**Heavy-handling robot arm: product brief**

**Who and why**
- System integrators order from our catalogue for foundries, press lines and car plants. They lift engine blocks and pallets farther than a compact arm can reach.
- The product is a floor-mounted, six-axis robot arm. The control cabinet exists already.

**Performance**
- Payload 330 kg, with its centre up to 300 mm ahead of the tool face and 200 mm off its axis.
- Reach 3,203 mm, from the vertical axis to the wrist centre; height from the floor to 2.6 m.
- Base turns at least 330°.
- Joint speeds: base 90°/s, arm 75°/s, wrist roll and tilt 75°/s, tool 150°/s.
- Returns to a taught point within ±0.2 mm.
- Holds its load when power fails.

**Limits**
- Mass up to 2,000 kg; base within 1,000 x 700 mm.
- Wrist up to 360 mm wide, to enter between workpieces.
- Two shifts a day; 3 kW on average.
- Dust and splash: IP54, wrist IP67.

**Must fit**
- Floor plate: eight M20 threads at (±270, ±230) and (±230, ±270) mm.
- Tool face: ISO 9409-1-200 bolt circle, with a 125 mm pilot, M12 threads and 12 mm dowels.
- Cabinet: 400 V three-phase, heavy-duty plugs of sizes 24B and 10B.
- Gripper services near the elbow: eight inputs, eight outputs, two 8 mm air lines.

**Business**
- 600 a year, middle price. Downtime costs users more than the purchase does, so greasing and drive changes must be possible on site.
- We are a machine builder with turning, milling, gear cutting, welding and an assembly hall. Outside suppliers offer castings, forgings, extrusions, mouldings, sheet work, heat treatment, coating and catalogue drives.

# The design

**What 330 kg asks at full stretch**

The load weighs 3,237 N. Its centre can lie √(560² + 200²) = 595 mm from the wrist centre, as the tool face is 260 mm ahead of it. That gives 1,925 N·m at the wrist, and about 2,000 with the wrist's own weight.

The shoulder stands 470 mm ahead of the base axis and 850 up. The upper arm is 1,050 long. The wrist centre lies 1,708 ahead of the elbow and 200 above it, or 1,720 direct. Gravity at the shoulder governs the layout.

**Keeping weight off the far end**

| Choice | Taken | Alternative | Why it loses |
|---|---|---|---|
| Forearm drive (J3) | At the shoulder, through crank and parallel link | At the elbow | Motor and reducer, 114 kg, add 114 × 9.81 × 1.02 = 1,140 N·m to J2, which must then also hold the forearm's moment of about 9,750: some 18,600 in all, against 8,096 rated |
| Balance | Iron weight on the crank | Gas cylinder | Lighter, but a charged wear part; the mass limit leaves room for iron |
| Wrist motors | Behind the elbow, nested shafts | In the wrist | 42 kg at 1.72 m adds 710 N·m to J3 and brings cables into the sealed wrist |
| Base cables | Led up a standpipe | Entry flush in the deck | 185° over 278 mm is 665°/m; the cable bears 360 |

The J4 reducer sits at the forearm's tip. Its drive tube therefore carries 46 × 76/24 = 146 N·m at peak, not the joint's torque, and the forearm need not roll.

**Torque at each axis**

Three 40 N·m motors drive J1 to J3 and three 12 N·m motors the wrist. All work through two-stage cycloidal reducers. I allow 80% efficiency.

| Axis | Needed, N·m | Total ratio | Rated, N·m |
|---|---|---|---|
| J1 | acceleration only | 220 | 7,043 |
| J2 | about 7,700 | 253 | 8,096 |
| J3 | about 8,460 | 253 | 8,096 |
| J4 | about 2,000 | 256.5 | 2,462 |
| J5 | about 2,000 | 271 | 2,599 |
| J6 | 3,237 × 0.2 = 647 | 133 | 1,277 |

- **J2:** load, forearm and wrist, about 700 kg together, hang 1.02 m out at the elbow and give 7,000 N·m. The arm's own weight brings the rest.
- **J3:** the load gives 3,237 × 2.31 = 7,480 and the wrist about 2,270. The 131 kg counterweight, about 1 m behind the axis, takes off 1,290. Without it J3 would need about 9,750.
- **J1:** inertia is some 7,000 kg·m² at full stretch. The 20,249 N·m peak reaches 100°/s in about 0.6 s.

The J1 reducer's main bearings also carry a tilting moment, estimated at 24 kN·m. Its purchase specification names that figure.

**Link, crank and the folded elbow**

Crank and forearm tail are both 400 mm long, so the forearm stays parallel to the crank. The controller keeps J2 + J3 within 65°, because the link's lever shrinks as the linkage folds. J3's peak of 23,276 N·m would then pull 23,276 / (0.4 × cos 65°) = 138 kN.

At that pull the link's 30 x 84 waist sees 55 MPa. A double-row roller bearing between crank and upper arm returns the pull, with a static rating of 585 kN. The weaker place is each link eye: its two 40 x 80 taper bearings would stand near their static rating at that peak. From 50° on, the controller must therefore hold the link's pull to 90 kN, about a third less; this limit has still to be programmed. At 65° this leaves the forearm 90,000 × 0.4 × cos 65° = 15,200 N·m, against the 9,750 that it needs; the link also carries the counterweight's share.

The forearm's tail folds into an opening in the upper arm's back. An open box would twist when J1 swings the load, so a 9 mm web at 45° closes the box where the opening begins. In the closed section, about 266 x 338 with 10 mm walls, J1's peak gives 20.2×10⁶ / (2 × 83,200 × 10) = 12 MPa. The corners of this opening, and of the harness window lower down in the back wall, need a fatigue test.

**A slim, sealed wrist**

Three tubes, 75, 55 and 30 mm outside with 2.5 mm walls, run inside one another. At peak the smallest carries 107 N·m, or 39 MPa. The front sleeves slide on greased splines, which allows for growth and lets the wrist come off as one unit.

J4's tube turns its reducer directly. A bevel pair turns J5. Two mitre pairs and three spur gears carry J6 past the tilt joint. Every motor gear stage stands before its reducer, which divides the backlash.

**Sixteen lines through a turning base**

Fourteen cables and two air tubes rise through the base. The standpipe gives them at least 570 mm of straight length, so J1's ±185° twists them 185 / 0.570 = 325°/m. The pipe leans 5° to pass between the J1 motor and the crank. Only robot cable rated for ±360°/m may be fitted.

Base, turret, upper arm and forearm each have a bar to tie the harness to. Ten lines continue through a second loop inside the upper arm to the wrist motors and the gripper's connector box. Their slack at the elbow's end stop must be tried on the first arm.

**Materials and processes at 600 a year**

| Pieces | Material | Process and what it asks |
|---|---|---|
| Base, counterweight | Cast iron | Sand casting; draft, cores in heavy places |
| Turret, shoulder plates, upper arm, crank, link, forearm, neck, tilting housing | Ductile iron | Sand casting, milling; it bears tension and shock |
| Gear case, covers, motor plate | Aluminium A356 | Sand casting, milling |
| Gears and wrist shafts | 16MnCr5 | Turning, hobbing, hardening; run-out behind splines |
| Drive tubes; sleeves | S355; 42CrMo4 | Sawing; turning and through-broaching |
| Elbow and link pins | 42CrMo4 | Turning |
| Cable pipe, cartridge, tool flange | C45 | Turning |
| Covers, brackets, connector box | DC01 | Laser, some bent |
| Standpipe and foot | S235 | Tube and laser plate, welded |

Sand patterns suit this volume and these sizes. Motors, reducers, bearings, seals, bevel gears and sockets are bought.

The forearm, a single casting 1.8 m long, is the hard one to machine. A datum bore through both elbow ears comes first, and both ends are then machined with the casting upright. That set-up is the weak point of the route; its machine and fixture must be settled before the casting is released.

**Assembly and service**

1. Anchor the base; fit cable pipe, J1 reducer, centre gear, turret, standpipe and J1 motor.
2. Join crank and upper arm on their bearing and lower them between the cheeks. Push the shoulder drives in from outside.
3. Pin the forearm; fit link and counterweight.
4. Slide in the shaft bundle, then the bench-built wrist. The wrist motors follow, so that the shafts turn freely while the splines meet.
5. Draw in the harness with J1 at zero; close the covers.

Shoulder motors and reducers come out sideways, once the arm is propped, as the brakes leave with the motors. Most grease points open from outside or behind a cover; J6's drain lies behind the gripper.

**Check against the brief**

| Target | Verdict |
|---|---|
| 330 kg at the stated offset | Met by calculation for the motors in a continuous hold: gear losses don't load a motor that stands still, so J3's gives 8,460 / 253 = 33 N·m of its rated 40. Raising the load past level takes 8,460 / (253 × 0.8) = 42, about 5% over the rating, but only briefly; peak torque is ample. Heating to be tested. The shoulder reducers' purchase specification must name 8,460 N·m in steady use and 23,276 at peak |
| Reach 3,203 mm | Met: 470 + 1,050 × sin 76° + 1,708 × cos 11° + 200 × sin 11° = 3,203.6 at J2 = 76°, J3 = −11°. A forearm 3 mm shorter would miss it by 2 mm |
| Floor to 2.6 m | Met: 2,927 at the top, below floor level in front |
| Base turn 330° | Met: 370° |
| Speeds | To be tested; motors must run at 3,160 to 3,380 rpm for these, at 3,580 to 3,850 for the program's higher speeds, and faster when wrist axes move together; the motors' order text must still name a speed |
| ±0.2 mm | To be tested; J1's gear mesh alone allows 0.28 / 142 / 31 × 3,464 = 0.22 mm in total. The reducers' lost motion comes on top, and needs a limit in their order |
| Holds without power | Met by calculation: J2 and J3 brakes hold 60 × 253 = 15,180 N·m, J4 4,104, J5 4,332, J6 2,128 |
| Mass 2,000 kg | Met: 1,780 |
| Base 1,000 x 700 | Met: about 880 x 620 with sockets and cover screws |
| Wrist 360 mm | Met: about 317 over the grease nipple |
| IP54, wrist IP67 | To be tested |
| Two shifts; 3 kW | To be tested, once the life of reducers and link bearings and the average power are worked out for a typical cycle |
| Floor plate, tool face, cabinet plugs | Met: eight 24 mm holes for M20 at (±270, ±230) and (±230, ±270); ten M12 threads and two 12 mm dowel holes on a 200 mm circle, pilot 125 H7; one 24B and two 10B sockets |
| Gripper services | Met: two 24-pole sockets for the 16 signals, two air unions for 8 mm tube |
| Greasing and drive changes on site | Met by layout for motors and shoulder reducers; J1's reducer comes out only with the arm craned off its base, and the J4 and J5 reducers with the wrist on a bench; times to be tested |
| Middle price | Not costed; suppliers' prices and our own hours must be added up first |

design.py (build123d, millimetres) builds the pieces and their assembly, and ends with product, the parts list, where each made piece names the folder of its shop programs. Its other words: bodies: what moves as one, the first standing still; joins: how the copies of a body hold; joints: a tree, each at 0 in the pose drawn; loops: pins that close a linkage; couples: gears, screws, belts and cables; cables: drawn only; order: each copy with the way it comes from, and how far; show: about six seconds of the product at work; stands: false if it is held, hung or bolted down; mounted: what a wall, door or bench holds; yearly: how many are made in a year; spec: the ratings, loads, sizes and flows of such a product; drives: what moves each axis; tools: tool points with their payload; tolerances: datums, sizes and fits that matter, by piece. Part 1 of 6:

FILE: design.py
import math
from contextlib import contextmanager
from functools import cache
from typing import NamedTuple

from build123d import *


X, Y, Z = Vector(1, 0, 0), Vector(0, 1, 0), Vector(0, 0, 1)
RIGHT, LEFT = -1, 1

# ---------------------------------------------------------------- axes
SHOULDER_X, SHOULDER_Z = 470, 850
UPPER_ARM, CRANK_RADIUS, ELBOW_RISE, FOREARM, FLANGE_X = 1050, 400, 200, 1708, 260
J2_POSE, J3_POSE = -20, 20
J1_RANGE, J2_RANGE, J3_RANGE = (-185, 185), (-75, 76), (-133.7, 30)
J4_RANGE, J5_RANGE, J6_RANGE = (-360, 360), (-125, 125), (-360, 360)
PAYLOAD_KG, ROBOT_KG = 330, 1780

SHOULDER = Pos(SHOULDER_X, 0, SHOULDER_Z)
ON_UPPER_ARM = SHOULDER * Rot(0, J2_POSE, 0)
ON_CRANK = SHOULDER * Rot(0, -J3_POSE, 0)
ON_LINK = ON_CRANK * Pos(-CRANK_RADIUS, 0, 0) * Rot(0, J2_POSE + J3_POSE, 0)
ON_FOREARM = ON_UPPER_ARM * Pos(0, 0, UPPER_ARM) * Rot(0, -J2_POSE - J3_POSE, 0)
WRIST_CENTRE = Vector(FOREARM, 0, ELBOW_RISE)
ON_WRIST = ON_FOREARM * Pos(WRIST_CENTRE)

# ---------------------------------------------------------------- standards and fits
DRAFT = 1.2
TIGHT, SNUG, SLIP, LEAD_IN = 0.02, 0.012, 0.04, 0.8  # on the diameter: press fit, k5 on a small shaft, pilot play; lead-in chamfer
FLOAT, SHIM = 1, 0.5  # end play of a floating bearing; a shim, picked to suit at assembly
PITCH = {4: 0.7, 5: 0.8, 6: 1, 8: 1.25, 10: 1.5, 12: 1.75, 16: 2, 20: 2.5}
CLEARANCE = {4: 4.5, 5: 5.5, 6: 6.6, 8: 9, 10: 11, 12: 13.5, 16: 17.5, 20: 22}
COUNTERBORE = {5: 10, 6: 11, 8: 15, 10: 18, 12: 20, 16: 26, 20: 33}
SCREW_HEAD = {4: (7, 3), 5: (8.5, 4), 6: (10, 5), 8: (13, 6), 10: (16, 8), 12: (18, 10), 16: (24, 14), 20: (30, 17)}  # ISO 4762: head, key
DOWEL = {6: 16, 8: 20, 10: 24, 12: 30}  # ISO 2338: length
DOWEL_SLOT = 1  # longer than it is wide
DRILL_POINT, JIG_DRILL_POINT = 140, 118
O_RING_CORD, O_RING_GROOVE = 3, (3.9, 2.35)  # groove width and depth


class Holes(NamedTuple):
    """Like holes. way points out of the metal; bore is a counterbore (diameter, depth)."""
    spots: list
    way: Vector
    d: float
    depth: float
    kind: str = "drilled"  # drilled, reamed or tapped
    through: bool = False
    bore: tuple = (0, 0)
    fine: float = 0  # the pitch of a fine thread
    point: float = DRILL_POINT

    @property
    def pitch(self):
        return self.fine or PITCH[self.d]

    @property
    def drill_d(self):
        return round(self.d - self.pitch, 1) if self.kind == "tapped" else self.d

    @property
    def drill_depth(self):
        return self.depth + (0 if self.through else 3 * self.pitch if self.kind == "tapped" else 0)

    def seats(self):
        """Where the screws' heads bear."""
        return [axis_at(p - self.way * self.bore[1], self.way).location for p in self.spots]


def axis_at(point, way, across=None):
    """The plane at a point whose z is the way."""
    way = Vector(way)
    return Plane(origin=point, x_dir=across or (Y if abs(way.X) > 0.9 else X - way * way.X), z_dir=way)


def steps(count, first=0, step=None):
    return [first + k * (step or 360 / count) for k in range(count)]


def circle(plane, z, radius, angles):
    return [plane.from_local_coords((radius * math.cos(math.radians(a)), radius * math.sin(math.radians(a)), z)) for a in angles]


def rectangle(width, height, radius=0, at=(0, 0)):
    return [(at[0] + i * width / 2, at[1] + j * height / 2, radius) for i, j in ((-1, -1), (1, -1), (1, 1), (-1, 1))]


def tapped(spots, way, size, depth, through=False):
    return Holes([Vector(p) for p in spots], Vector(way), size, depth, "tapped", through)


def ports(spots, way, depth):
    """M10 x 1 through a wall, for grease nipples and air fittings."""
    return tapped(spots, way, 10, depth, True)._replace(fine=1)


def clear(spots, way, size, depth, sunk=0):
    return Holes([Vector(p) for p in spots], Vector(way), CLEARANCE[size], depth, "drilled", True, (COUNTERBORE[size], sunk) if sunk else (0, 0))


def reamed(spots, way, d, depth, through=False):
    return Holes([Vector(p) for p in spots], Vector(way), d, depth, "reamed", through)


def moved(spots, by):
    return [Vector(p) + Vector(by) for p in spots]


class Key(NamedTuple):
    """DIN 6885 A: width, height, length, depth in the shaft."""
    w: float
    h: float
    length: float
    sunk: float


KEY_8, KEY_10 = Key(8, 7, 25, 4), Key(10, 8, 50, 5)


class Gear(NamedTuple):
    """The shop grinds no flanks, so they stay as hobbed and hardened"""
    teeth: int
    module: float = 2
    backlash: float = 0.05  # off each tooth; the larger wheels have more, for what they grow and warp in the quench

    @property
    def radius(self):
        return self.teeth * self.module / 2

    @property
    def tip(self):
        return self.radius + self.module


class Groove(NamedTuple):
    floor: float  # radius
    face: float  # the radius that it is cut into
    start: float
    end: float


HOB_RUN_OUT, SPLINE_TOP_PLAY, SPLINE_MINOR = 10, 0.1, 0.6  # a hub's splines begin this far inside the pitch circle


class Spline(NamedTuple):
    """Involute splines of module 1 on a shaft's end; the hob runs out in a relief behind them."""
    form: Gear
    end: float
    length: float  # from the end inward, with its sign
    run_out: float = HOB_RUN_OUT

    @property
    def span(self):
        return sorted((self.end, self.end + self.length))

    @property
    def shoulder(self):
        return self.end + self.length + math.copysign(self.run_out, self.length)

    @property
    def relief(self):
        return Groove(self.form.radius - 1.5, self.form.tip, *sorted((self.end + self.length, self.shoulder)))


class Circlip(NamedTuple):
    """For a bore after DIN 472; for a shaft a snap ring without lugs, which clears the other's."""
    d: float
    thickness: float
    groove_d: float
    slot: float
    width: float
    lug: float = 0

    def groove(self, z):
        """The ring begins at z, and bears on the groove's far wall."""
        return Groove(self.groove_d / 2, self.d / 2, z + self.thickness - self.slot, z + self.thickness)


CIRCLIPS = {"Circlip 42": Circlip(42, 1.75, 44.5, 1.85, 4.1, 5.9), "Circlip 80": Circlip(80, 2.5, 83.5, 2.65, 7, 8.5),
            "Snap ring 25": Circlip(25, 1.2, 24, 1.3, 1.5), "Snap ring 55": Circlip(55, 1.5, 53.8, 1.6, 2.3)}

# Bearings and seals: bore, outside, width
BEARING = {"6904": (20, 37, 9), "6204": (20, 47, 14), "6905": (25, 42, 9), "6005": (25, 47, 12), "6906": (30, 47, 9), "6206": (30, 62, 16), "6009": (45, 75, 16), "6911": (55, 80, 13), "6912": (60, 85, 13),
           "6818": (90, 115, 13), "6832": (160, 200, 20), "NNCL4830": (150, 190, 40), "30208": (40, 80, 19.75), "32018": (90, 140, 32), "HK3512": (35, 42, 12), "HK5020": (50, 58, 20)}
TAPER = {"30208": (18, 16, 33, 0), "32018": (32, 24, 58, 2)}  # widths of cone and cup; the cup's least radius; how far the cage stands out behind the cup
PIPE_SEAL, INPUT_SEAL, HUB_SEAL, HUB_END_SEAL, ELBOW_SEAL, LINK_SEAL = (135, 165, 14), (55, 78, 12), (160, 190, 15), (135, 165, 14), (90, 110, 12), (50, 80, 8)
NECK_SEAL, SHAFT_SEAL, CARRIER_SEAL = (80, 100, 10), (80, 100, 10), (75, 95, 10)
SEAL_NOSE = {25: 22.5, 30: 27.3, 55: 51.3, 60: 56.1, 75: 70.7, 80: 75.5, 90: 85.3}  # DIN 3760: where the cone before a seal's land begins
SEALED_BEARINGS = ("6905", "6911")  # greased for life
BEARING_PLAY = {"6905": " C4", "6906": " C4", "6912": " C3"}  # ISO 5753 clearance of those that have both rings pressed into steel


def seal_cone(seal, land_end, toward=1):
    """(r, z) of the small end of the cone that leads a seal's lip onto its land."""
    return SEAL_NOSE[seal[0]] / 2, land_end + toward * (6 if seal[0] > 50 else 4)


def housed(number):
    """The radius of the N7 seat that an outer ring is pressed into."""
    return (BEARING[number][1] - TIGHT) / 2


# ---------------------------------------------------------------- servo motors: flange face on z = 0, shaft toward +z, plugs on -y
class Motor(NamedTuple):
    size: float
    length: float
    flange: float
    pilot: float
    bolt_circle: float
    screw: int
    shaft: tuple  # diameter, length
    rotor: tuple  # diameter, length
    key: Key
    torque: tuple  # rated, peak, brake in N m

    def bolts(self, plane, z=0):
        return circle(plane, z, self.bolt_circle / 2, steps(4, 45))


LARGE_MOTOR = Motor(174, 263, 18, 114.3, 200, 12, (35, 79), (104, 130), KEY_10, (40, 115, 60))
WRIST_MOTOR = Motor(130, 200, 12, 110, 145, 8, (24, 45), (76, 84), KEY_8, (12, 46, 16))
MOTOR_PILOT, MOTOR_SHOULDER, MOTOR_END_PLATE = 7, 8, 12  # lengths of the pilot, to the shaft's shoulder, of the red end plate
MOTOR_O_RING_Z, MOTOR_SHAFT_TAP = 3.2, (8, 24)
ENCODER_CAP, ENCODER_FOOT = (88, 40), (92, 9)
MOTOR_SEAMS, MOTOR_SEAM = (0.25, 0.8), (1.2, 0.6)  # between the stator and its end shields, as shares of the length; width and depth
POWER_PLUG, BRAKE_PLUG, ENCODER_PLUG = (34, 54, 38, 28), (17, 36, 30, 12), (13, 28, 0, 10)  # diameter, height, length of the elbow, thread
POWER_PLUG_FROM_END, BRAKE_PLUG_FROM_FACE, SOCKET_HEIGHT = 20, 32, 12
GEARING_EFFICIENCY = 0.8


# ---------------------------------------------------------------- cycloidal reducers: the carrier's face on z = 0, the body toward +z
class Reducer(NamedTuple):
    ratio: float
    length: float
    bore: float  # radius between case and carrier
    hole: float  # radius through the middle
    case: list  # outside, (r, z)
    seat: float  # z of the case's mounting face
    head: float  # z under its screws' heads
    spigot: float
    case_bolts: tuple  # size, radius, angles, length
    carrier_bolts: tuple
    case_pin: tuple  # diameter, radius, angle
    carrier_pin: tuple
    sun: float
    input: list  # (r, z)
    ring: int  # the bore of the O-ring in the carrier's face
    lid: tuple = ()  # z from and to, where the case is closed at its end

    @property
    def inward(self):
        return math.copysign(1, self.seat - self.head)

    def case_taps(self, plane, depth, through=False):
        size, radius, angles, _ = self.case_bolts
        return tapped(circle(plane, self.seat, radius, angles), plane.z_dir * -self.inward, size, depth, through)

    def case_seats(self, plane):
        size, radius, angles, _ = self.case_bolts
        return [axis_at(p, plane.z_dir * -self.inward).location for p in circle(plane, self.head, radius, angles)]

    def carrier_holes(self, plane, thickness, sunk=0):
        size, radius, angles, _ = self.carrier_bolts
        return clear(circle(plane, -thickness, radius, angles), -plane.z_dir, size, thickness, sunk)

    def case_pin_hole(self, plane):
        d, radius, angle = self.case_pin
        return reamed(circle(plane, self.seat, radius, [angle]), plane.z_dir * -self.inward, d, 1.25 * d + 1)

    def carrier_pin_hole(self, plane):
        d, radius, angle = self.carrier_pin
        return reamed(circle(plane, 0, radius, [angle]), plane.z_dir, d, 1.25 * d + 1)


def groups(count, step, middles):
    return [m + (k - (count - 1) / 2) * step for m in middles for k in range(count)]


J1_MOTOR_ANGLE, J1_MOTOR_TURN, J1_MOTOR_Z = 227, 55, 486
J1_REDUCER = Reducer(31, 150, 190, 87, [(212, 7), (212, 30), (240, 30), (240, 75), (205, 75), (205, 95), (203, 97), (203, 148)], 75, 30, 205,
                     (12, 226, steps(24, 7.5), 65), (16, 170, steps(19, 45 - J1_MOTOR_ANGLE, 15), 85), (12, 226, 0), (12, 170, 28 - J1_MOTOR_ANGLE), 86,
                     [(70, -16), (112 - SLIP / 2, -16, -0.5), (112 - SLIP / 2, -1), (86, -1), (86, 147), (70, 147)], 305)
SHOULDER_LAND_Z = -22
SHOULDER_INPUT_CONE = seal_cone(INPUT_SEAL, SHOULDER_LAND_Z, -1)  # the input gear has a bearing of its own, so it ends clear of the motor shaft's shoulder
SHOULDER_REDUCER = Reducer(253, 127, 152, 28.5, [(170, 12), (170, 70), (197, 70), (197, 115), (170, 115), (170, 125)], 115, 70, 170,
                           (12, 183, steps(30), 65), (16, 133, groups(5, 15.5, steps(4)), 60), (10, 183, 6), (12, 133, 45), 16,
                           [(17.5, SHOULDER_INPUT_CONE[1]), SHOULDER_INPUT_CONE, (27.5, SHOULDER_LAND_Z), (27.5, 52), (16, 58), (16, 124), (0, 124), (0, 43), (17.5, 43)], 230, (125, 127))
SHAFT_SPLINE, PINION_SPLINE, MITRE_SPLINE = {4: Gear(72, 1), 5: Gear(52, 1), 6: Gear(20, 1)}, Gear(37, 1), Gear(27, 1)
CARRIER_SEAL_Z, SHAFT_SEAL_Z, J4_INPUT_END = 5, 116, 146  # the air sides of the two seals on the J4 reducer's hollow input
J4_INPUT_CONE = seal_cone(SHAFT_SEAL, SHAFT_SEAL_Z + 2)
J4_REDUCER = Reducer(81, 94, 110, 40, [(123, 5), (123, 62), (143, 62), (143, 84), (122, 84), (122, 104)], 84, 62, 122,
                     (10, 133, steps(12, 15), 40), (10, 98, steps(28, 6.4), 55), (8, 133, 0), (8, 78, 90), 39,
                     [(31, 1), seal_cone(CARRIER_SEAL, 7, -1), (CARRIER_SEAL[0] / 2, 7), (CARRIER_SEAL[0] / 2, 17), (39, 17), (39, 92), (SHAFT_SEAL[0] / 2, 92), (SHAFT_SEAL[0] / 2, SHAFT_SEAL_Z + 2), J4_INPUT_CONE,
                      (SHAFT_SPLINE[4].tip, J4_INPUT_CONE[1]), (SHAFT_SPLINE[4].tip, J4_INPUT_END, -2), (31, J4_INPUT_END, -2)], 125)
J4_PORTS = [ports(circle(Plane.XY, 73, 143, [angle]), circle(Plane.XY, 0, 1, [angle])[0], 18)._replace(through=False) for angle in (90, 270)]  # the grease's way in and out, in the rim of its case
J4_PORT_WAY, J4_JACK_HOLES = (4, 108, 86), Holes(circle(Plane.XY, 62, 133, (-5, 5, 175, 185)), -Z, 5, 10)  # diameter, and the r and z that it slants to
J5_REDUCER = Reducer(57, 82, 94, 19, [(102, 8), (102, 48), (120, 48), (120, 75), (102, 75), (102, 82)], 48, 66, 102,
                     (8, 111, [a for a in steps(30, 6) if a % 60 != 30], 30), (12, 82, groups(8, 14.5, (76, -76)), 55), (6, 111, 0), (8, 82, 0), 18,
                     [(0, -13), (MITRE_SPLINE.tip, -13, -0.5), (MITRE_SPLINE.tip, -1), (18, -1), (18, 80), (0, 80)], 130, (81, 83))
J6_REDUCER = Reducer(57, 59, 78, 19, [(89, 8), (89, 22), (107, 22), (107, 52), (88, 52), (88, 59)], 52, 22, 88,
                     (8, 98, groups(5, 10, steps(4, 45)), 45), (12, 52, groups(3, 24, steps(4)), 30), (6, 98, 90), (8, 54, 45), 18,
                     [(0, 6), (18, 6), (18, 59), (15, 59), (15, 62), (MITRE_SPLINE.tip, 62), (MITRE_SPLINE.tip, 82, -0.5), (0, 82)], 60)
J1_PLANE = axis_at((0, 0, 292), -Z)
SHOULDER_PLANE = {side: axis_at((0, side * 290, 0), -side * Y, -side * X) for side in (RIGHT, LEFT)}
J4_PLANE, J5_PLANE, J6_PLANE = axis_at((-278, 0, 0), -X), axis_at((0, -50, 0), -Y), axis_at((222, 0, 0), -X)  # about the wrist centre
CARRIER_GAP = 0.5  # between carrier and case

# ---------------------------------------------------------------- harness bars: the cables are tied to one on each link
BAR, BAR_PITCH, BAR_MARGIN, BAR_SLEEVE = (176, 36, 5), 162, 9, (6.6, 14, 20)  # between its screws; from them to its back edge; bore, outside, height
BAR_REACH = BAR[1] - BAR_MARGIN  # from its screws to the edge with the tie holes
TIE_HOLE, TIE_PLACES = 5, steps(16, 75, -10)


def bar_taps(plane):
    return tapped(circle(plane, 0, BAR_PITCH / 2, (0, 180)), plane.z_dir, 6, 12)


# ---------------------------------------------------------------- base
BASE_TOP, BASE_SEAT_Z, PIPE_SEAT_Z = J1_PLANE.origin.Z - J1_REDUCER.seat, 190, 100
FOOT_X, FOOT_WIDTH, FOOT_CORNER, FOOT_HEIGHT = (-488, 346), 610, 38, 34
BASE_DOME = [(0, 0), (303, 0), (302, FOOT_HEIGHT + 1), (287, 46, 24), (284, 128, 150), (244, 210), (243, BASE_TOP), (0, BASE_TOP)]
BASE_REAR, BASE_BOX_TOP = FOOT_X[0], 210
BASE_BOX = [(-190, 172), (-345, 180, 22), (-382, 301, 14), (BASE_REAR - 8, 301)]  # half of its plan
BASE_SADDLE = [(-334, 220), (-300, 160, 14), (-180, 160), (-180, 220)]  # the box is lower beside the dome
BASE_RIDGE_WIDTH, BASE_NOTCH = 170, (54, 24)
BASE_LEDGES = [[(FOOT_HEIGHT - 4, 344, 160), (64, 342, 123)], [(60, 306, 100), (82, 296, 78)]]  # two steps before the dome; foot and top of each: z, front x, half width
SIDE_PAD_Y, SIDE_PAD_WIDTH = -306, 242
SIDE_PAD = [(-200, 0), (SIDE_PAD_Y, 0), (SIDE_PAD_Y, 177, 6), (-240, 204), (-200, 204)]
SIDE_COVER, SIDE_COVER_Z, SIDE_WINDOW = (236, 166, 2), 90, (164, 96)
CUP_UNDER_Z, CUP_FLOOR_Z = 112, 132  # floor and wall of the reducer's cup are thick enough to feed the pipe's seat
BASE_ROOM = [(0, -10), (248, -10), (248, 24), (268, 44), (266, 124, 60), (248, 168), (228, 168), (228, CUP_UNDER_Z, -14), (86, CUP_UNDER_Z), (82, 108), (0, 108)]
BASE_CUP = [(0, 100), (62, 100), (62, CUP_FLOOR_Z), (208, CUP_FLOOR_Z, -6), (208, 192), (201, 197), (201, 230), (0, 230)]
BASE_TUNNEL = [(-230, 150), (-356, 164, 10), (-394, 280, 10), (-470, 280, 10), (-470, 236), (-500, 236)]
BASE_TUNNEL_Z, REAR_WINDOW_Z, REAR_WINDOW_X = (32, 146), (44, 182), -388
PANEL, PANEL_Z = (556, 184, 4), 113
PIPE_END_Z, PIPE_FOOT_Z, PIPE_TOP_Z, PIPE_SEAT_D, PIPE_BORE = 108, CUP_FLOOR_Z, 376, 131, 121
PIPE_LAND_Z = 352  # hardened and ground from here up, for the seal
ZERO_PLATE, ZERO_PLATE_Y, ZERO_PLATE_Z = (42, 84, 2), -250, 242
CORNERS = [(i, j) for i in (-1, 1) for j in (-1, 1)]
ANCHOR_HOLES = Holes([Vector(i * a, j * b, FOOT_HEIGHT) for i, j in CORNERS for a, b in ((270, 230), (230, 270))], Z, 24, FOOT_HEIGHT, through=True, bore=(38, 2))
FOOT_PIN_HOLES = Holes([Vector(i * a, j * b, 0) for i, j in CORNERS for a, b in ((280, 280), (316, 262))], -Z, 8.5, FOOT_HEIGHT, through=True)
CLAMPING_RECESS = [(0, -6), (17, -6), (14, 8), (0, 8)]  # round a hole that a casting is held by on the machine
SIDE_COVER_TAPS = tapped([(i * 100, SIDE_PAD_Y, SIDE_COVER_Z + j * 66) for i, j in CORNERS], -Y, 8, 14)
PANEL_TAPS = tapped([(BASE_REAR, y, PANEL_Z + j * 81) for y in (-255, 0, 255) for j in (-1, 1)], -X, 6, 11)
ZERO_PLATE_TAPS = tapped([(x, ZERO_PLATE_Y, 208) for x in (-12, 12)], -Y, 5, 10)
BASE_PAD, BASE_PAD_X, BASE_PAD_Y = (60, 130), -436, 302
BASE_PAD_TAPS = [tapped([(BASE_PAD_X, side * BASE_PAD_Y, z) for z in heights], side * Y, size, depth) for side in (RIGHT, LEFT) for size, depth, heights in ((12, 14, (87, 147)), (6, 10, (56,)))]
BASE_BOSSES = [(-445, 0, 26), (-440, -108, 22)]  # x, y, radius
BASE_STOP_TAPS = tapped([(x, y, BASE_TOP - 2) for x, y, _ in BASE_BOSSES], Z, 16, 20)  # for the J1 stop, which is sold as an option


class Socket(NamedTuple):
    """A bulkhead housing of the heavy-duty B series; each pair is across and along it."""
    flange: tuple
    screws: tuple
    window: tuple
    height: float = 40
    behind: float = 14  # the panel's face


POWER_SOCKET, SIGNAL_SOCKET, ELBOW_SOCKET = Socket((43, 140), (32, 130), (35, 112)), Socket((43, 93), (32, 83), (35, 65)), Socket((43, 80), (32, 70), (35, 52))  # sizes 24B, 10B and 6B
BATTERY_BOX = Socket((96, 120), (84, 108), (82, 92), behind=40)  # four D cells of 34.2 x 61.5 stand two by two along its depth
SOCKET_FLANGE = 4
PANEL_FACE = BASE_REAR - PANEL[2]
PANEL_POWER, PANEL_SIGNAL, PANEL_IO, PANEL_BATTERY = (axis_at((PANEL_FACE, y, PANEL_Z), -X) for y in (120, 55, -125, -35))
AIR_THREAD, AIR_UNION = 16, (7, 20, 24)  # hexagon's height; lengths before and behind the panel's face
PANEL_AIR_HOLES = clear([(PANEL_FACE, -190, PANEL_Z + z) for z in (-22, 22)], -X, AIR_THREAD, PANEL[2])
BASE_BAR = axis_at((REAR_WINDOW_X, 0, 160), -X)
EARTH_TAP, EARTH_LUG = tapped([(REAR_WINDOW_X, 130, 164)], -X, 6, 12), (20, 3, 1)  # length, radius of the barrel, thickness
BASE_DRAIN = ports([(0, -150, CUP_UNDER_Z)], -Z, CUP_FLOOR_Z - CUP_UNDER_Z)  # J1's used grease leaves here, behind the side cover

# ---------------------------------------------------------------- J1 gearing
J1_PINION, CENTRE_GEAR = Gear(20, backlash=0.08), Gear(142, backlash=0.2)
J1_MOTOR_XY = circle(Plane.XY, 0, J1_PINION.radius + CENTRE_GEAR.radius, [J1_MOTOR_ANGLE])[0]
J1_MOTOR_PLANE = Plane(origin=J1_MOTOR_XY + Z * J1_MOTOR_Z, x_dir=circle(Plane.XY, 0, 1, [J1_MOTOR_TURN])[0], z_dir=-Z)
CENTRE_GEAR_Z, CENTRE_GEAR_FACE, CENTRE_BEARING_Z, PIPE_SEAL_Z = 304, 26, 336, 360
CENTRE_GEAR_PILOT = (J1_REDUCER.input[1][0] + SLIP / 2, 4)  # radius and depth of the recess that centres it on the reducer's input
CENTRE_GEAR_PROFILE = [(70, CENTRE_GEAR_PILOT[1]), CENTRE_GEAR_PILOT, (CENTRE_GEAR_PILOT[0], 0, -LEAD_IN), (CENTRE_GEAR.tip, 0), (CENTRE_GEAR.tip, CENTRE_GEAR_FACE), (85, CENTRE_GEAR_FACE), (85, 32),
                       (80 + TIGHT / 2, 32), (80 + TIGHT / 2, 52, -LEAD_IN), (70, 52, -LEAD_IN)]
CENTRE_GEAR_HOLES = clear(circle(Plane.XY, CENTRE_GEAR_FACE, 100, steps(8, 22.5)), Z, 8, CENTRE_GEAR_FACE - CENTRE_GEAR_PILOT[1], 11)
J1_PINION_TEETH, J1_PINION_BEARING, J1_PINION_SCREW_SEAT = (154, 184), 94, 141  # from the motor's face
J1_PINION_UNDERCUT = Groove(21.5, LARGE_MOTOR.shaft[0] / 2, 60, 70)  # the keyway's cutter and its chips run out here
J1_PINION_PROFILE = [(17.5, MOTOR_SHOULDER, -LEAD_IN), (27, MOTOR_SHOULDER, -LEAD_IN), (27, J1_PINION_BEARING), (22.5 + TIGHT / 2, J1_PINION_BEARING), (22.5 + TIGHT / 2, 112), (17, 112),
                     (17, J1_PINION_TEETH[0]), (J1_PINION.tip, J1_PINION_TEETH[0]), (J1_PINION.tip, J1_PINION_TEETH[1]), (7.5, J1_PINION_TEETH[1]), (7.5, J1_PINION_SCREW_SEAT), (4.5, J1_PINION_SCREW_SEAT), (4.5, 81), (17.5, 81)]

# ---------------------------------------------------------------- turret
TURRET_Z, DECK_Z = 288, 386
TABLE_RADIUS = 295  # flush with the cheeks, so that the turret lies flat on either side
TURRET_TABLE = [(0, TURRET_Z), (TABLE_RADIUS, TURRET_Z), (TABLE_RADIUS, 322, -3), (284, 327), (236, DECK_Z - 4, 14), (0, DECK_Z + 2)]
TABLE_POCKET = [(200, 270), (200, 364, -8), (226, 364), (272, 312), (281, 308), (281, 270)]
CHEEK_IN, CHEEK_WEB, CHEEK_OUT, CHEEK_FACE, CHEEK_RADIUS, CHEEK_RING, CHEEK_BORE = 212, 258, 280, 295, 242, 240, 200
CHEEK_RELIEF = [(0, CHEEK_IN - 4), (224, CHEEK_IN - 4), (224, 242), (196, 256), (0, 256)]  # round the reducer's screws
CHEEK_BACK = [(-150, 440), (60, 552), (226, 850)]  # an arc, from the deck up to the ring
TURRET_BELLY = [((722, 660), (668, 660)), ((664, 532), (590, 540)), ((552, 420), (486, 424)), ((408, 344), (370, 366))]  # from the lip down: in the middle, at the cheeks
TURRET_CROWN = [(0, 0), (70, 0.05), (140, 0.14), (210, 0.42), (CHEEK_OUT, 1)]  # y, and how far the belly has drawn back there
TURRET_KEEL = [(130, 334), (-150, 334)]
TURRET_PLAN = [(800, 300), (10, 300, 60), (-170, 211), (-170, -211), (10, -300, 60), (800, -300)]
TURRET_ROOM = {100: [(424, DECK_Z, 120), (560, 446, 300), (660, 560, 300), (704, 670)], CHEEK_IN: [(392, DECK_Z, 120), (524, 448, 300), (628, 562, 300), (682, 670)]}  # the belly's inside, by y
TURRET_LIP, TURRET_LIP_RADIUS = 664, 28
CHEEK_POCKET = [(20, 410, 20), (400, 410, 60), (530, 500, 60), (585, 590, 20), (440, 590, 200), (250, 700, 20), (140, 560, 200), (20, 470, 20)]
GEAR_POCKET = [(0, 270), (147, 270), (147, 331), (96, 331), (96, 353), (78, 353), (78, 372), (70, 372), (70, 400), (0, 400)]  # as cored
TURRET_SEATS = [(J1_REDUCER.bore - CARRIER_GAP + SLIP / 2, J1_PLANE.origin.Z), (151, 334), (100, CENTRE_BEARING_Z + 20 + FLOAT), (PIPE_SEAL[1] / 2, PIPE_SEAL_Z + PIPE_SEAL[2])]  # radius, up to z
PEDESTAL = [(0, 370), (74, 370), (62, 424, 30), (62, 452, 14), (84, 470), (0, 470)]
PEDESTAL_PLATE, PEDESTAL_CORNER = (178, 20), 14
PEDESTAL_CORE = [(0, 298), (30, 298), (30, 394), (44, 400), (44, 500), (0, 500)]
FORK_PAD, FORK_PAD_X, FORK_PAD_Z, FORK_PAD_Y = (112, 52), (-66, 436), 400, (170, 286)
CABLE_WINDOW, CABLE_WINDOW_AT = (70, 60, 22), (170, 527)
TURRET_BOSSES, TURRET_BOSS_Y = [(196, 670), (166, 601)], 286
STOP_LUGS, STOP_LUG = (27, -12), (206, 248, 62, 180)  # angles; from and to radius, width, inner y
STOP_LUG_PLANES = [Plane(origin=(SHOULDER_X, STOP_LUG[3], SHOULDER_Z), x_dir=(math.cos(math.radians(a)), 0, math.sin(math.radians(a))), z_dir=Y) for a in STOP_LUGS]
LUG_PAD = (32, 30, 5)  # rubber, on the face of each lug that an optional J3 stop meets
LUG_PAD_OUTLINE = rectangle(*LUG_PAD[:2], 2)
BUFFER, BUFFER_AT = (50, 30, 10), Vector(664, -30, 636)  # diameter, height, stud
OVERRUN = 2  # degrees past the end of a range, where a buffer is met
# A lug under each of two more buffers: the frame of the link that meets it, the seat's middle and the way it looks in that frame, its cheek
BUFFER_LUGS = [(SHOULDER * Rot(0, J2_RANGE[0] - OVERRUN, 0), Vector(-122, -115, 230), X, RIGHT), (SHOULDER * Rot(0, -J3_RANGE[1] - OVERRUN, 0), Vector(-230, 100, -176), Z, LEFT)]
BUFFER_LUG = (56, 36, 84)  # width; depth at the buffer and at the cheek
BELLY_LUG_AT, RIM_BOSSES = Vector(430, 0, 338), [(717, -242, SHOULDER_Z + z) for z in (-20, 35)]
PLATE_BOLT_RADIUS, PLATE_BOLT_ANGLES = 218, steps(12, 15)
CHEEK_PLANE = {side: axis_at((SHOULDER_X, 0, SHOULDER_Z), side * Y, -side * X) for side in (RIGHT, LEFT)}
CHEEK_TAPS = [tapped(circle(CHEEK_PLANE[side], CHEEK_FACE, PLATE_BOLT_RADIUS, PLATE_BOLT_ANGLES), side * Y, 16, 28) for side in (RIGHT, LEFT)]
CHEEK_HOLES = [Holes(circle(CHEEK_PLANE[side], CHEEK_FACE, PLATE_BOLT_RADIUS, steps(6)), side * Y, 8.5, 56, through=True) for side in (RIGHT, LEFT)]
CLAMP, CLAMP_AT, CLAMP_SLOT = (44, 62, 8), (162, 492), (26, 8, 3)  # the bracket that the shoulder's cables are tied to
CLAMP_PAD, CLAMP_PAD_AT = (42, 30), (285, 479)  # y and z of its top
CLAMP_HOLES = [clear([(CLAMP_AT[0] + x, side * CLAMP_PAD_AT[0], 476) for x in (-9, 9)], side * Y, 8, CLAMP_PAD_AT[0] - CHEEK_WEB) for side in (RIGHT, LEFT)]
DECK_DRAINS = Holes(circle(Plane.XY, DECK_Z, 214, (-20, 20, 130, 175)), Z, 8.5, 24, through=True)
TURRET_HOLES = J1_REDUCER.carrier_holes(J1_PLANE, DECK_Z - J1_PLANE.origin.Z, 34)
TURRET_RECESSES = Holes(moved(TURRET_HOLES.spots, -Z * TURRET_HOLES.depth), -Z, 24, 11, point=JIG_DRILL_POINT)  # for the heads of the screws that hold it on the machine
J1_MOTOR_TAPS = tapped(LARGE_MOTOR.bolts(J1_MOTOR_PLANE), Z, LARGE_MOTOR.screw, PEDESTAL_PLATE[1], True)
FORK_PAD_TAPS = [tapped([(x + k * 32, side * FORK_PAD_Y[1], FORK_PAD_Z) for x in FORK_PAD_X for k in (-1, 0, 1)], side * Y, 16, 22) for side in (RIGHT, LEFT)]
TURRET_BOSS_TAPS = [tapped([(x, side * TURRET_BOSS_Y, z) for x, z in TURRET_BOSSES], side * Y, 12, 16) for side in (RIGHT, LEFT)]
BUFFER_TAPS = [tapped([at], way, BUFFER[2], 20) for at, way in [(BUFFER_AT, Z), *[((frame * Pos(at)).position, (frame * Pos(way)).position - frame.position) for frame, at, way, _ in BUFFER_LUGS]]]
TURRET_STOP_TAP = tapped([BELLY_LUG_AT], -Z, 16, 24)  # for the dog of the J1 stop
RIM_TAPS, TABLE_TAPS = tapped(RIM_BOSSES, X, 6, 10), tapped([(x, -TABLE_RADIUS, 305) for x in (-18, 18)], -Y, 6, 8)
J1_GREASE_TAP = ports(circle(Plane.XY, DECK_Z, 128, [140]), Z, DECK_Z - 334)
TURRET_BAR = axis_at((250, 5, DECK_Z), Z, Y)

# ---------------------------------------------------------------- standpipe: it turns with the turret, and holds the harness high over the deck
STANDPIPE, STANDPIPE_TOP = (76, 80, 322), 600  # bore, outside, length; from the cable pipe's lower end to its top
STANDPIPE_LEAN, STANDPIPE_HEADING = 5, -60  # it passes between the J1 motor and the crank's bolting flange
STANDPIPE_AXIS = axis_at(Z * PIPE_END_Z, Z.rotate(Axis.Y, STANDPIPE_LEAN).rotate(Axis.Z, STANDPIPE_HEADING))
STANDPIPE_PROFILE = [(STANDPIPE[0] / 2, 0, -1), (STANDPIPE[1] / 2, 0, -0.3), (STANDPIPE[1] / 2, STANDPIPE[2], -0.3), (STANDPIPE[0] / 2, STANDPIPE[2], -1)]
STANDPIPE_FOOT, STANDPIPE_FOOT_CORNER = (126, 84, 6), 12  # a hexagon: to its corners, to the flat before the motor's pedestal, thickness
STANDPIPE_FOOT_PLANE, STANDPIPE_FOOT_HOLE = axis_at(Z * DECK_Z, Z, J1_MOTOR_PLANE.x_dir), STANDPIPE[1] + 1.2
STANDPIPE_TAPS = tapped(circle(STANDPIPE_FOOT_PLANE, 0, 112, groups(5, 60, [0])), Z, 6, 12)
STANDPIPE_PINS, STANDPIPE_PIN_HOLE = reamed(circle(STANDPIPE_FOOT_PLANE, 0, 97, (-90, 90)), Z, 6, 10)._replace(point=JIG_DRILL_POINT), 6.4

# ---------------------------------------------------------------- shoulder plate: z is the distance from the robot's middle
PLATE_PILOT_Z, PLATE_RIM_Z, PLATE_MOTOR_Z, INPUT_SEAL_Z, PLATE_TOP_RADIUS = 285, 320, 327, 305, 160
PLATE_CARRIER_Z = SHOULDER_PLANE[LEFT].origin.Y
PLATE_PROFILE = [(31, PLATE_CARRIER_Z), (SHOULDER_REDUCER.bore - CARRIER_GAP + SLIP / 2, PLATE_CARRIER_Z), (SHOULDER_REDUCER.bore - CARRIER_GAP + SLIP / 2, PLATE_PILOT_Z, -LEAD_IN),
                 (CHEEK_BORE - SLIP / 2, PLATE_PILOT_Z, -LEAD_IN), (CHEEK_BORE - SLIP / 2, CHEEK_FACE), (CHEEK_RADIUS, CHEEK_FACE, -LEAD_IN), (CHEEK_RADIUS - 0.6, PLATE_RIM_Z, 5), (PLATE_TOP_RADIUS + 10, PLATE_RIM_Z), (PLATE_TOP_RADIUS, PLATE_MOTOR_Z),
                 (LARGE_MOTOR.pilot / 2, PLATE_MOTOR_Z, -LEAD_IN), (LARGE_MOTOR.pilot / 2, 319), (INPUT_SEAL[1] / 2, 319, -LEAD_IN), (INPUT_SEAL[1] / 2, INPUT_SEAL_Z), (31, INPUT_SEAL_Z)]
PLATE_PLANE = axis_at((0, 0, PLATE_CARRIER_Z), -Z)
PLATE_BOSS_RADIUS, PLATE_BOSS_ANGLES, PLATE_BOSS_Z = 186, (22.5, 67.5, 112.5, 157.5, 247.5, 292.5), 326
PLATE_RIM_HOLES = clear(circle(Plane.XY, PLATE_RIM_Z, PLATE_BOLT_RADIUS, PLATE_BOLT_ANGLES), Z, 16, PLATE_RIM_Z - CHEEK_FACE, 7)
PLATE_CARRIER_HOLES = SHOULDER_REDUCER.carrier_holes(PLATE_PLANE, PLATE_MOTOR_Z - PLATE_CARRIER_Z)
PLATE_MOTOR_TAPS = tapped(LARGE_MOTOR.bolts(Plane.XY, PLATE_MOTOR_Z), Z, LARGE_MOTOR.screw, 22)
PLATE_BOSS_TAPS = tapped(circle(Plane.XY, PLATE_BOSS_Z, PLATE_BOSS_RADIUS, PLATE_BOSS_ANGLES), Z, 12, 20)
PLATE_JACK_TAPS = tapped(circle(Plane.XY, PLATE_RIM_Z, 222, steps(6)), Z, 10, PLATE_RIM_Z - CHEEK_FACE, True)
PLATE_RIM_TAPS = tapped(circle(Plane.XY, PLATE_RIM_Z, PLATE_BOLT_RADIUS, groups(2, 75, (0, 180))), Z, 8, 14)
PLATE_GREASE_TAPS = [ports(circle(Plane.XY, PLATE_MOTOR_Z, 106, [angle]), Z, PLATE_MOTOR_Z - PLATE_CARRIER_Z) for angle in (90, 250)]  # in and out

# ---------------------------------------------------------------- upper arm: about J2, z along it
ARM_FLANGE_Y, ARM_FLANGE_RADIUS, ARM_POCKET_Y = 175, 228, 160
STOP_RING_Y = (147, 165)
ARM_FLANGE = [(0, ARM_FLANGE_Y), (199, ARM_FLANGE_Y), (201, STOP_RING_Y[1]), (ARM_FLANGE_RADIUS - 0.2, STOP_RING_Y[1]), (ARM_FLANGE_RADIUS, ARM_POCKET_Y), (ARM_FLANGE_RADIUS - 0.4, STOP_RING_Y[0], -2), (198, STOP_RING_Y[0]), (192, 141)]  # (r, y), shared with the crank
ARM_HUB = [(146, 132, 14), (146, -63, -4), (0, -63)]
ARM_WALL, ARM_CORNER = 10, 26
ARM_ROWS = [  # z, rear x, front x, right y, left y
    (-104, -40, 199, -128, 58), (40, -85, 202, -134, 62), (150, -85, 205, -152, 72), (240, -80, 207, -159, 86), (330, -75, 208, -161, 118), (425, -73, 208, -162, 156),
    (570, -71, 208, -164, 162), (660, -72, 194, -168, 170), (790, -75, 160, -174, 182), (950, -80, 114, -184, 194), (1085, -74, 72, -194, 206)]
ARM_ROOM_TOP = [(880, -68, 124, -166, 175), (965, -68, 98, -138, 138), (1160, -68, 60, -138, 138)]  # the walls thicken to the ears

ARM_FOOT_WINDOW, ARM_FOOT_WINDOW_AT = (58, 100, 14), (152, -56)
HUB_ROOM_RADIUS, HUB_ROOM_Y, HUB_CORED = 132, 12, 90  # the hub's hollow and its floor; the bearing's seat as cored
ARM_HUB_ROOM = [(0, 142), (HUB_ROOM_RADIUS, 138, -12), (HUB_ROOM_RADIUS, -HUB_ROOM_Y, 5), (HUB_CORED, -HUB_ROOM_Y), (HUB_CORED, -90), (0, -90)]
ARM_NOTCH = [(-138, 1180), (-138, 985, 40), (-92, 903, 40), (92, 903, 40), (138, 985, 40), (138, 1180)]  # (y, z), in the front
ARM_BACK_OPENING = [(-138, 1180), (-138, 965), (-147, 760), (-147, 680, 30), (160, 680, 30), (162, 880), (138, 965), (138, 1180)]  # the tail folds into it with the connector plate's screws
ARM_CABLE_WINDOW, ARM_CABLE_WINDOW_AT = (150, 140, 30), (-40, 438)
# A web closes the box under the fork, from the foot of the back opening up to the notch, and carries J1's twist from the ears into all four walls
FORK_WEB, FORK_WEB_FOOT, FORK_WEB_SLOPE = (300, 400, 9), (-68, 0, 672), 45  # length, width into both sides, thickness
FORK_WEB_WINDOW, FORK_WEB_WINDOW_AT, FORK_WEB_EDGE = (120, 140, 45), (145, -25), 4  # the harness slides through it, on round edges
FORK_WEB_PLANE = Plane(origin=FORK_WEB_FOOT, x_dir=X.rotate(Axis.Y, -FORK_WEB_SLOPE), z_dir=Z.rotate(Axis.Y, -FORK_WEB_SLOPE))
EAR_RADIUS, EAR_IN, EAR_FACE, EAR_BORE = 87, 138, {RIGHT: 212, LEFT: 234}, 47
STOP_PAD, STOP_PAD_AT, STOP_PAD_X, STOP_PAD_BLEND = (96, 108), (-42, 174), 216, 24
ARM_BOSSES = [(-10, -169, 310), (70, -169, 303), (145, -169, 274), (-40, -186, 725), (10, -186, 815), (95, -186, 765), (45, -186, 675)]
ARM_BAR = axis_at((-84, -40, 345), -X, -Y)  # to the right of the crank, which folds up to the arm
ARM_BACK_BOSSES = [*bar_taps(ARM_BAR).spots, (-81, -143, 350), (-91, -162, 956)]
BOSS = (17, 20)  # radius of its top, slope in degrees
HUB_FACE_Y, HUB_BEARING_Y, HUB_SEAL_Y, HUB_RECESS = 62, 6, 47, 128
HUB_RELIEF, HUB_BOSS_END = (89, 2), -14  # radius and depth behind the rollers
ARM_HUB_BOSS = [(78, -10), (86, HUB_BOSS_END), (104, HUB_BOSS_END, 18), (HUB_ROOM_RADIUS, 20), (HUB_ROOM_RADIUS, HUB_FACE_Y), (HUB_CORED, HUB_FACE_Y),
                (HUB_CORED, HUB_BEARING_Y + 3), (78, HUB_BEARING_Y + 3)]  # as cored: it widens toward the hub's ring, which feeds it
HUB_GREASE_TAP = ports([(-ARM_HUB[0][0], HUB_BEARING_Y + BEARING["NNCL4830"][2] / 2, 0)], -X, 10)._replace(through=False)  # into the outer ring's groove; the old grease lifts the outer seal's lip
HUB_GREASE_WAY = Holes(HUB_GREASE_TAP.spots, -X, 5, ARM_HUB[0][0] - BEARING["NNCL4830"][1] / 2 + 1, through=True)
ELBOW_BEARING_Y, ELBOW_PIN_FOOT, ELBOW_PIN_TOP = 162, 124, 209
CUP_RELIEF = (64, 8)  # radius and depth behind each elbow cup, for the cage and for a puller's claws
ELBOW_SEAL_Y = ELBOW_BEARING_Y - CUP_RELIEF[1] - ELBOW_SEAL[2]
EAR_RIB, EAR_RIB_ANGLE = (94, 12), 50  # radius and width of its top; forward of the arm's line
ELBOW_PLANE = {side: axis_at((0, 0, 0), side * Y) for side in (RIGHT, LEFT)}
CAP_RADIUS, CAP_LUG, CAP_THICKNESS, CAP_SCREW_RADIUS = 83, 8, 5, 79
CAP_TAPS = [tapped(moved(circle(ELBOW_PLANE[side], EAR_FACE[side], CAP_SCREW_RADIUS, steps(4, 45)), Z * UPPER_ARM), side * Y, 6, 14) for side in (RIGHT, LEFT)]
ARM_BOSS_TAPS = tapped(ARM_BOSSES, -Y, 12, 12)
ARM_STOP_TAPS = tapped(circle(ELBOW_PLANE[RIGHT], STOP_RING_Y[1], 214, steps(16, 135, 15)), -Y, 12, STOP_RING_Y[1] - STOP_RING_Y[0], True)
ARM_GUSSET, ARM_GUSSET_Y = [(180, 42), (233, 46, 4), (231, 60, 4), (198, 104), (180, 104)], (-STOP_RING_Y[1], -118)
REAR_STOP_PAD = BUFFER_LUGS[0][1] + X * BUFFER[1]
FOLD_BUFFER_TAP = tapped([(-93, 100, 560)], -X, BUFFER[2], 20)  # the link meets this buffer when J2 + J3 passes 65.6 degrees either way
BUFFER_BACKINGS = [(FOLD_BUFFER_TAP.spots[0], LEFT), (REAR_STOP_PAD, RIGHT)]  # the back wall is thicker from these places to the nearer side
ARM_CASE_TAPS = SHOULDER_REDUCER.case_taps(SHOULDER_PLANE[RIGHT], 23)
GUARD_Y, GUARD_SHEET, GUARD_FOOT_Z, GUARD_FOOT, GUARD_RISE, GUARD_ROLL, GUARD_SWEEP = (-66, 34), 1.5, 903, (84, 118), 36, 84, 84
GUARD_LEDGE = [(86, 903), (134, 903), (146, 860), (86, 884)]
GUARD_TAPS = tapped([(106, y, GUARD_FOOT_Z) for y in (-50, 16)], Z, 6, 11)
ELBOW_BEARING_BACK, ELBOW_JOURNAL = ELBOW_BEARING_Y + BEARING["32018"][2], (BEARING["32018"][0] + TIGHT) / 2
ELBOW_PIN_HEAD = ELBOW_BEARING_BACK + SHIM  # the shim sets the bearings' preload
ELBOW_PIN_PROFILE = [(0, ELBOW_PIN_FOOT), (ELBOW_JOURNAL, ELBOW_PIN_FOOT, -1), (ELBOW_JOURNAL, ELBOW_PIN_HEAD), (54, ELBOW_PIN_HEAD), (54, ELBOW_PIN_TOP, -LEAD_IN), (0, ELBOW_PIN_TOP)]
ELBOW_BOLT_RADIUS, ELBOW_BOLT_ANGLES = 29, steps(6, 30)
ELBOW_PIN_HOLES = clear(circle(Plane.XY, ELBOW_PIN_TOP, ELBOW_BOLT_RADIUS, ELBOW_BOLT_ANGLES), Z, 16, ELBOW_PIN_TOP - ELBOW_PIN_FOOT, 15)
ELBOW_PIN_TAP = tapped([Z * ELBOW_PIN_TOP], Z, 20, 30)  # for the puller

# ---------------------------------------------------------------- crank and counterweight: about J3, x toward the front at level
LINK_Y, FORK = 100, (50, 64, 136, 160)  # the link's middle; the faces of the fork
FORK_PAD_IN, FORK_PAD_OUT = 134, 163
HUB_SHOULDER_Y, HUB_END_Y, HUB_END_CHAMFER, HUB_JOURNAL = 66, -12, 2.5, (BEARING["NNCL4830"][0] + 2 * TIGHT) / 2  # the chamfer leads each seal's lip onto its land
CRANK_HUB = [(122, 132, 26), (120, 68, -3), (86, HUB_SHOULDER_Y), (HUB_SEAL[0] / 2, HUB_SHOULDER_Y), (HUB_SEAL[0] / 2, HUB_SEAL_Y - 1, -HUB_END_CHAMFER), (HUB_JOURNAL, HUB_SEAL_Y - 1), (HUB_JOURNAL, HUB_BEARING_Y, -1),
             (HUB_END_SEAL[0] / 2, HUB_BEARING_Y), (HUB_END_SEAL[0] / 2, HUB_END_Y, -HUB_END_CHAMFER), (0, HUB_END_Y)]
CRANK_CORE = [(0, HUB_END_Y - 16), (56, HUB_END_Y - 16), (56, 72), (100, 84, -7), (100, 124, -7), (60, 146), (0, 146)]
WEIGHT_JOINT_X, WEIGHT_JOINT_Z, WEIGHT_JOINT_Y, JOINT_FLANGE = -580, (-42, 112), (20, 190), (30, 40)
CRANK_LEVER = [(-90, -140), (-300, -150, 120), (WEIGHT_JOINT_X - 6, WEIGHT_JOINT_Z[0] + 2), (WEIGHT_JOINT_X - 6, WEIGHT_JOINT_Z[1]), (-465, 72, 150), (-260, 68, 90), (-150, 130)]
CRANK_SLOT = [(-620, 200), (-620, -30), (-530, -30), (-305, -116, 100), (-190, -112, 40), (-119, -30), (-119, 200)]  # the link's room
CRANK_RELIEF = [(-470, 200), (-470, 76), (-400, 62), (-255, 8), (-150, -34), (-80, -90), (-80, -170), (-60, -170), (-60, 200)]  # the upper arm passes here
CRANK_NOSE = (160, 84, 20)  # inside this radius the lever starts at this y; the fillet of that step
HUB_FLAT, HUB_FLAT_ANGLE = [(109, 62), (110, 121, 5), (130, 124), (130, 62)], 113  # (r, y); room for the link while it squeezes the upper arm's buffer
CRANK_DOG, CRANK_DOG_ANGLE = rectangle(34, 26, 5, (238, 0)), -52.5
RING_PAD, RING_PAD_AT = (104, 26), circle(ELBOW_PLANE[LEFT], STOP_RING_Y[0] - 4, 209, [-37.5])[0]
CRANK_STOP_TAPS = tapped(circle(ELBOW_PLANE[LEFT], STOP_RING_Y[1], 214, steps(17, -120, 15)), Y, 12, STOP_RING_Y[1] - RING_PAD_AT.Y, True)
CRANK_CASE_TAPS = SHOULDER_REDUCER.case_taps(SHOULDER_PLANE[LEFT], 23)
WEIGHT_BOLTS = [(WEIGHT_JOINT_X, y, z) for y in (35, 175) for z in (-15, 85)]
WEIGHT_PINS = [(WEIGHT_JOINT_X, y, 35) for y in (35, 175)]
CRANK_JOINT_HOLES = clear(moved(WEIGHT_BOLTS, X * JOINT_FLANGE[0]), X, 16, JOINT_FLANGE[0])
CRANK_JOINT_PINS, WEIGHT_JOINT_PINS = reamed(WEIGHT_PINS, -X, 12, 16), reamed(WEIGHT_PINS, X, 12, 16)
WEIGHT_JOINT_TAPS = tapped(WEIGHT_BOLTS, X, 16, 28)
WEIGHT_REAR, WEIGHT_HEAD_X, WEIGHT_HEAD_Z, WEIGHT_ENDS, WEIGHT_CORNER, WEIGHT_EDGE = -1190, -970, (107, 293), (-114, 348), 52, 7
WEIGHT_PARTING_Z = WEIGHT_HEAD_Z[0] + 1
WEIGHT_SIDE = [(WEIGHT_JOINT_X + 6, WEIGHT_JOINT_Z[0] - 2), (-680, 16, 200), (-905, WEIGHT_HEAD_Z[0], 160), (-1140, WEIGHT_HEAD_Z[0], 40), (WEIGHT_REAR - 6, 146), (WEIGHT_REAR - 6, WEIGHT_HEAD_Z[1]),
               (-1004, WEIGHT_HEAD_Z[1], 120), (-680, 174, 200), (WEIGHT_JOINT_X + 6, WEIGHT_JOINT_Z[1] - 1)]
WEIGHT_PLAN = [(WEIGHT_JOINT_X - 4, FORK[0] - 1), (WEIGHT_HEAD_X, 42, 75), *[(x, y, WEIGHT_CORNER) for y, xs in zip(WEIGHT_ENDS, ((WEIGHT_HEAD_X, WEIGHT_REAR), (WEIGHT_REAR, WEIGHT_HEAD_X))) for x in xs],
               (WEIGHT_HEAD_X, 164, 75), (WEIGHT_JOINT_X - 4, FORK[3] + 1)]
WEIGHT_GROOVE, WEIGHT_GROOVE_Y = [(-560, -30), (-640, 36), (-905, 158, 200), (-1130, 160, 60), (-1210, 214), (-1210, 320), (-560, 320)], (68, 136)  # the link folds into it
WEIGHT_RECESS, WEIGHT_RECESS_Y = [(-630, 320), (-630, 150), (-925, 244, 120), (-1070, 244, 14), (-1074, 320)], (LINK_Y, 260)  # for the left ear of the elbow
WEIGHT_CORES = [rectangle(28, 104, 13, (-1120, 204)), rectangle(28, 90, 13, (-1030, 185))]  # out of the groove to both sides, as the foundry pours no solid head of this size
WEIGHT_END_WALL = 44
WEIGHT_BOSSES, WEIGHT_BOSS_HEIGHT = [(-1125, 240), (-1125, 160), (-1045, 160)], 6
WEIGHT_BOSS_TAPS = [tapped([(x, y + side * WEIGHT_BOSS_HEIGHT, z) for x, z in WEIGHT_BOSSES], side * Y, 12, 20) for y, side in zip(WEIGHT_ENDS, (RIGHT, LEFT))]

# ---------------------------------------------------------------- parallel link: about its lower pin, z along it
LINK_DEPTH, LINK_CORNER, LINK_EYE, LINK_RIB = 84, 3, (60, 32), (3, 35)  # eye: radius, half width; rib between the bearings: half width, radius
LINK_HALF, LINK_WAIST_HALF = 26, 15
LINK_ROWS = [(30, LINK_HALF), (165, LINK_HALF), (255, LINK_WAIST_HALF), (515, LINK_WAIST_HALF), (600, LINK_HALF), (UPPER_ARM - 30, LINK_HALF)]  # z, half thickness
LINK_HOLES = Holes([Vector(x, LINK_EYE[1], z) for x in (-20, 20) for z in (47, UPPER_ARM - 47)], Y, 6.6, 2 * LINK_EYE[1], through=True)  # it is held by these on the machine
LINK_GREASE_TAPS = tapped([(-LINK_EYE[0], 0, z) for z in (0, UPPER_ARM)], -X, 10, 10)._replace(fine=1)  # the old grease leaves past the seals
LINK_GREASE_WAYS = Holes(LINK_GREASE_TAPS.spots, -X, 4, LINK_EYE[0] - LINK_RIB[1] + 1, through=True)
LINK_BEARING_BACK = LINK_RIB[0] + BEARING["30208"][2]
LINK_PIN_END = 58
LINK_PIN_PROFILE = [(0, FORK[0] - LINK_Y), (25 + TIGHT / 2, FORK[0] - LINK_Y, -LEAD_IN), (25 + TIGHT / 2, -LINK_BEARING_BACK, -LEAD_IN), (20 + TIGHT / 2, -LINK_BEARING_BACK), (20 + TIGHT / 2, LINK_PIN_END, -1), (0, LINK_PIN_END)]
LINK_PIN_TAP = tapped([(0, 0, LINK_PIN_END)], Z, 16, 32)
LINK_SPACER_PROFILE = [(20.1, LINK_BEARING_BACK), (25, LINK_BEARING_BACK, -LEAD_IN), (25, FORK_PAD_IN - LINK_Y, -LEAD_IN), (20.1, FORK_PAD_IN - LINK_Y)]
LINK_WASHER = (17.5, 58, 14)  # it spans the pin's bore under the screw's preload
CONE_GAP, CONE_COLLAR = LINK_BEARING_BACK - TAPER["30208"][0], (LINK_RIB[1] - 0.5, 1)  # half widths; the collar centres it in the rib until the pin is in
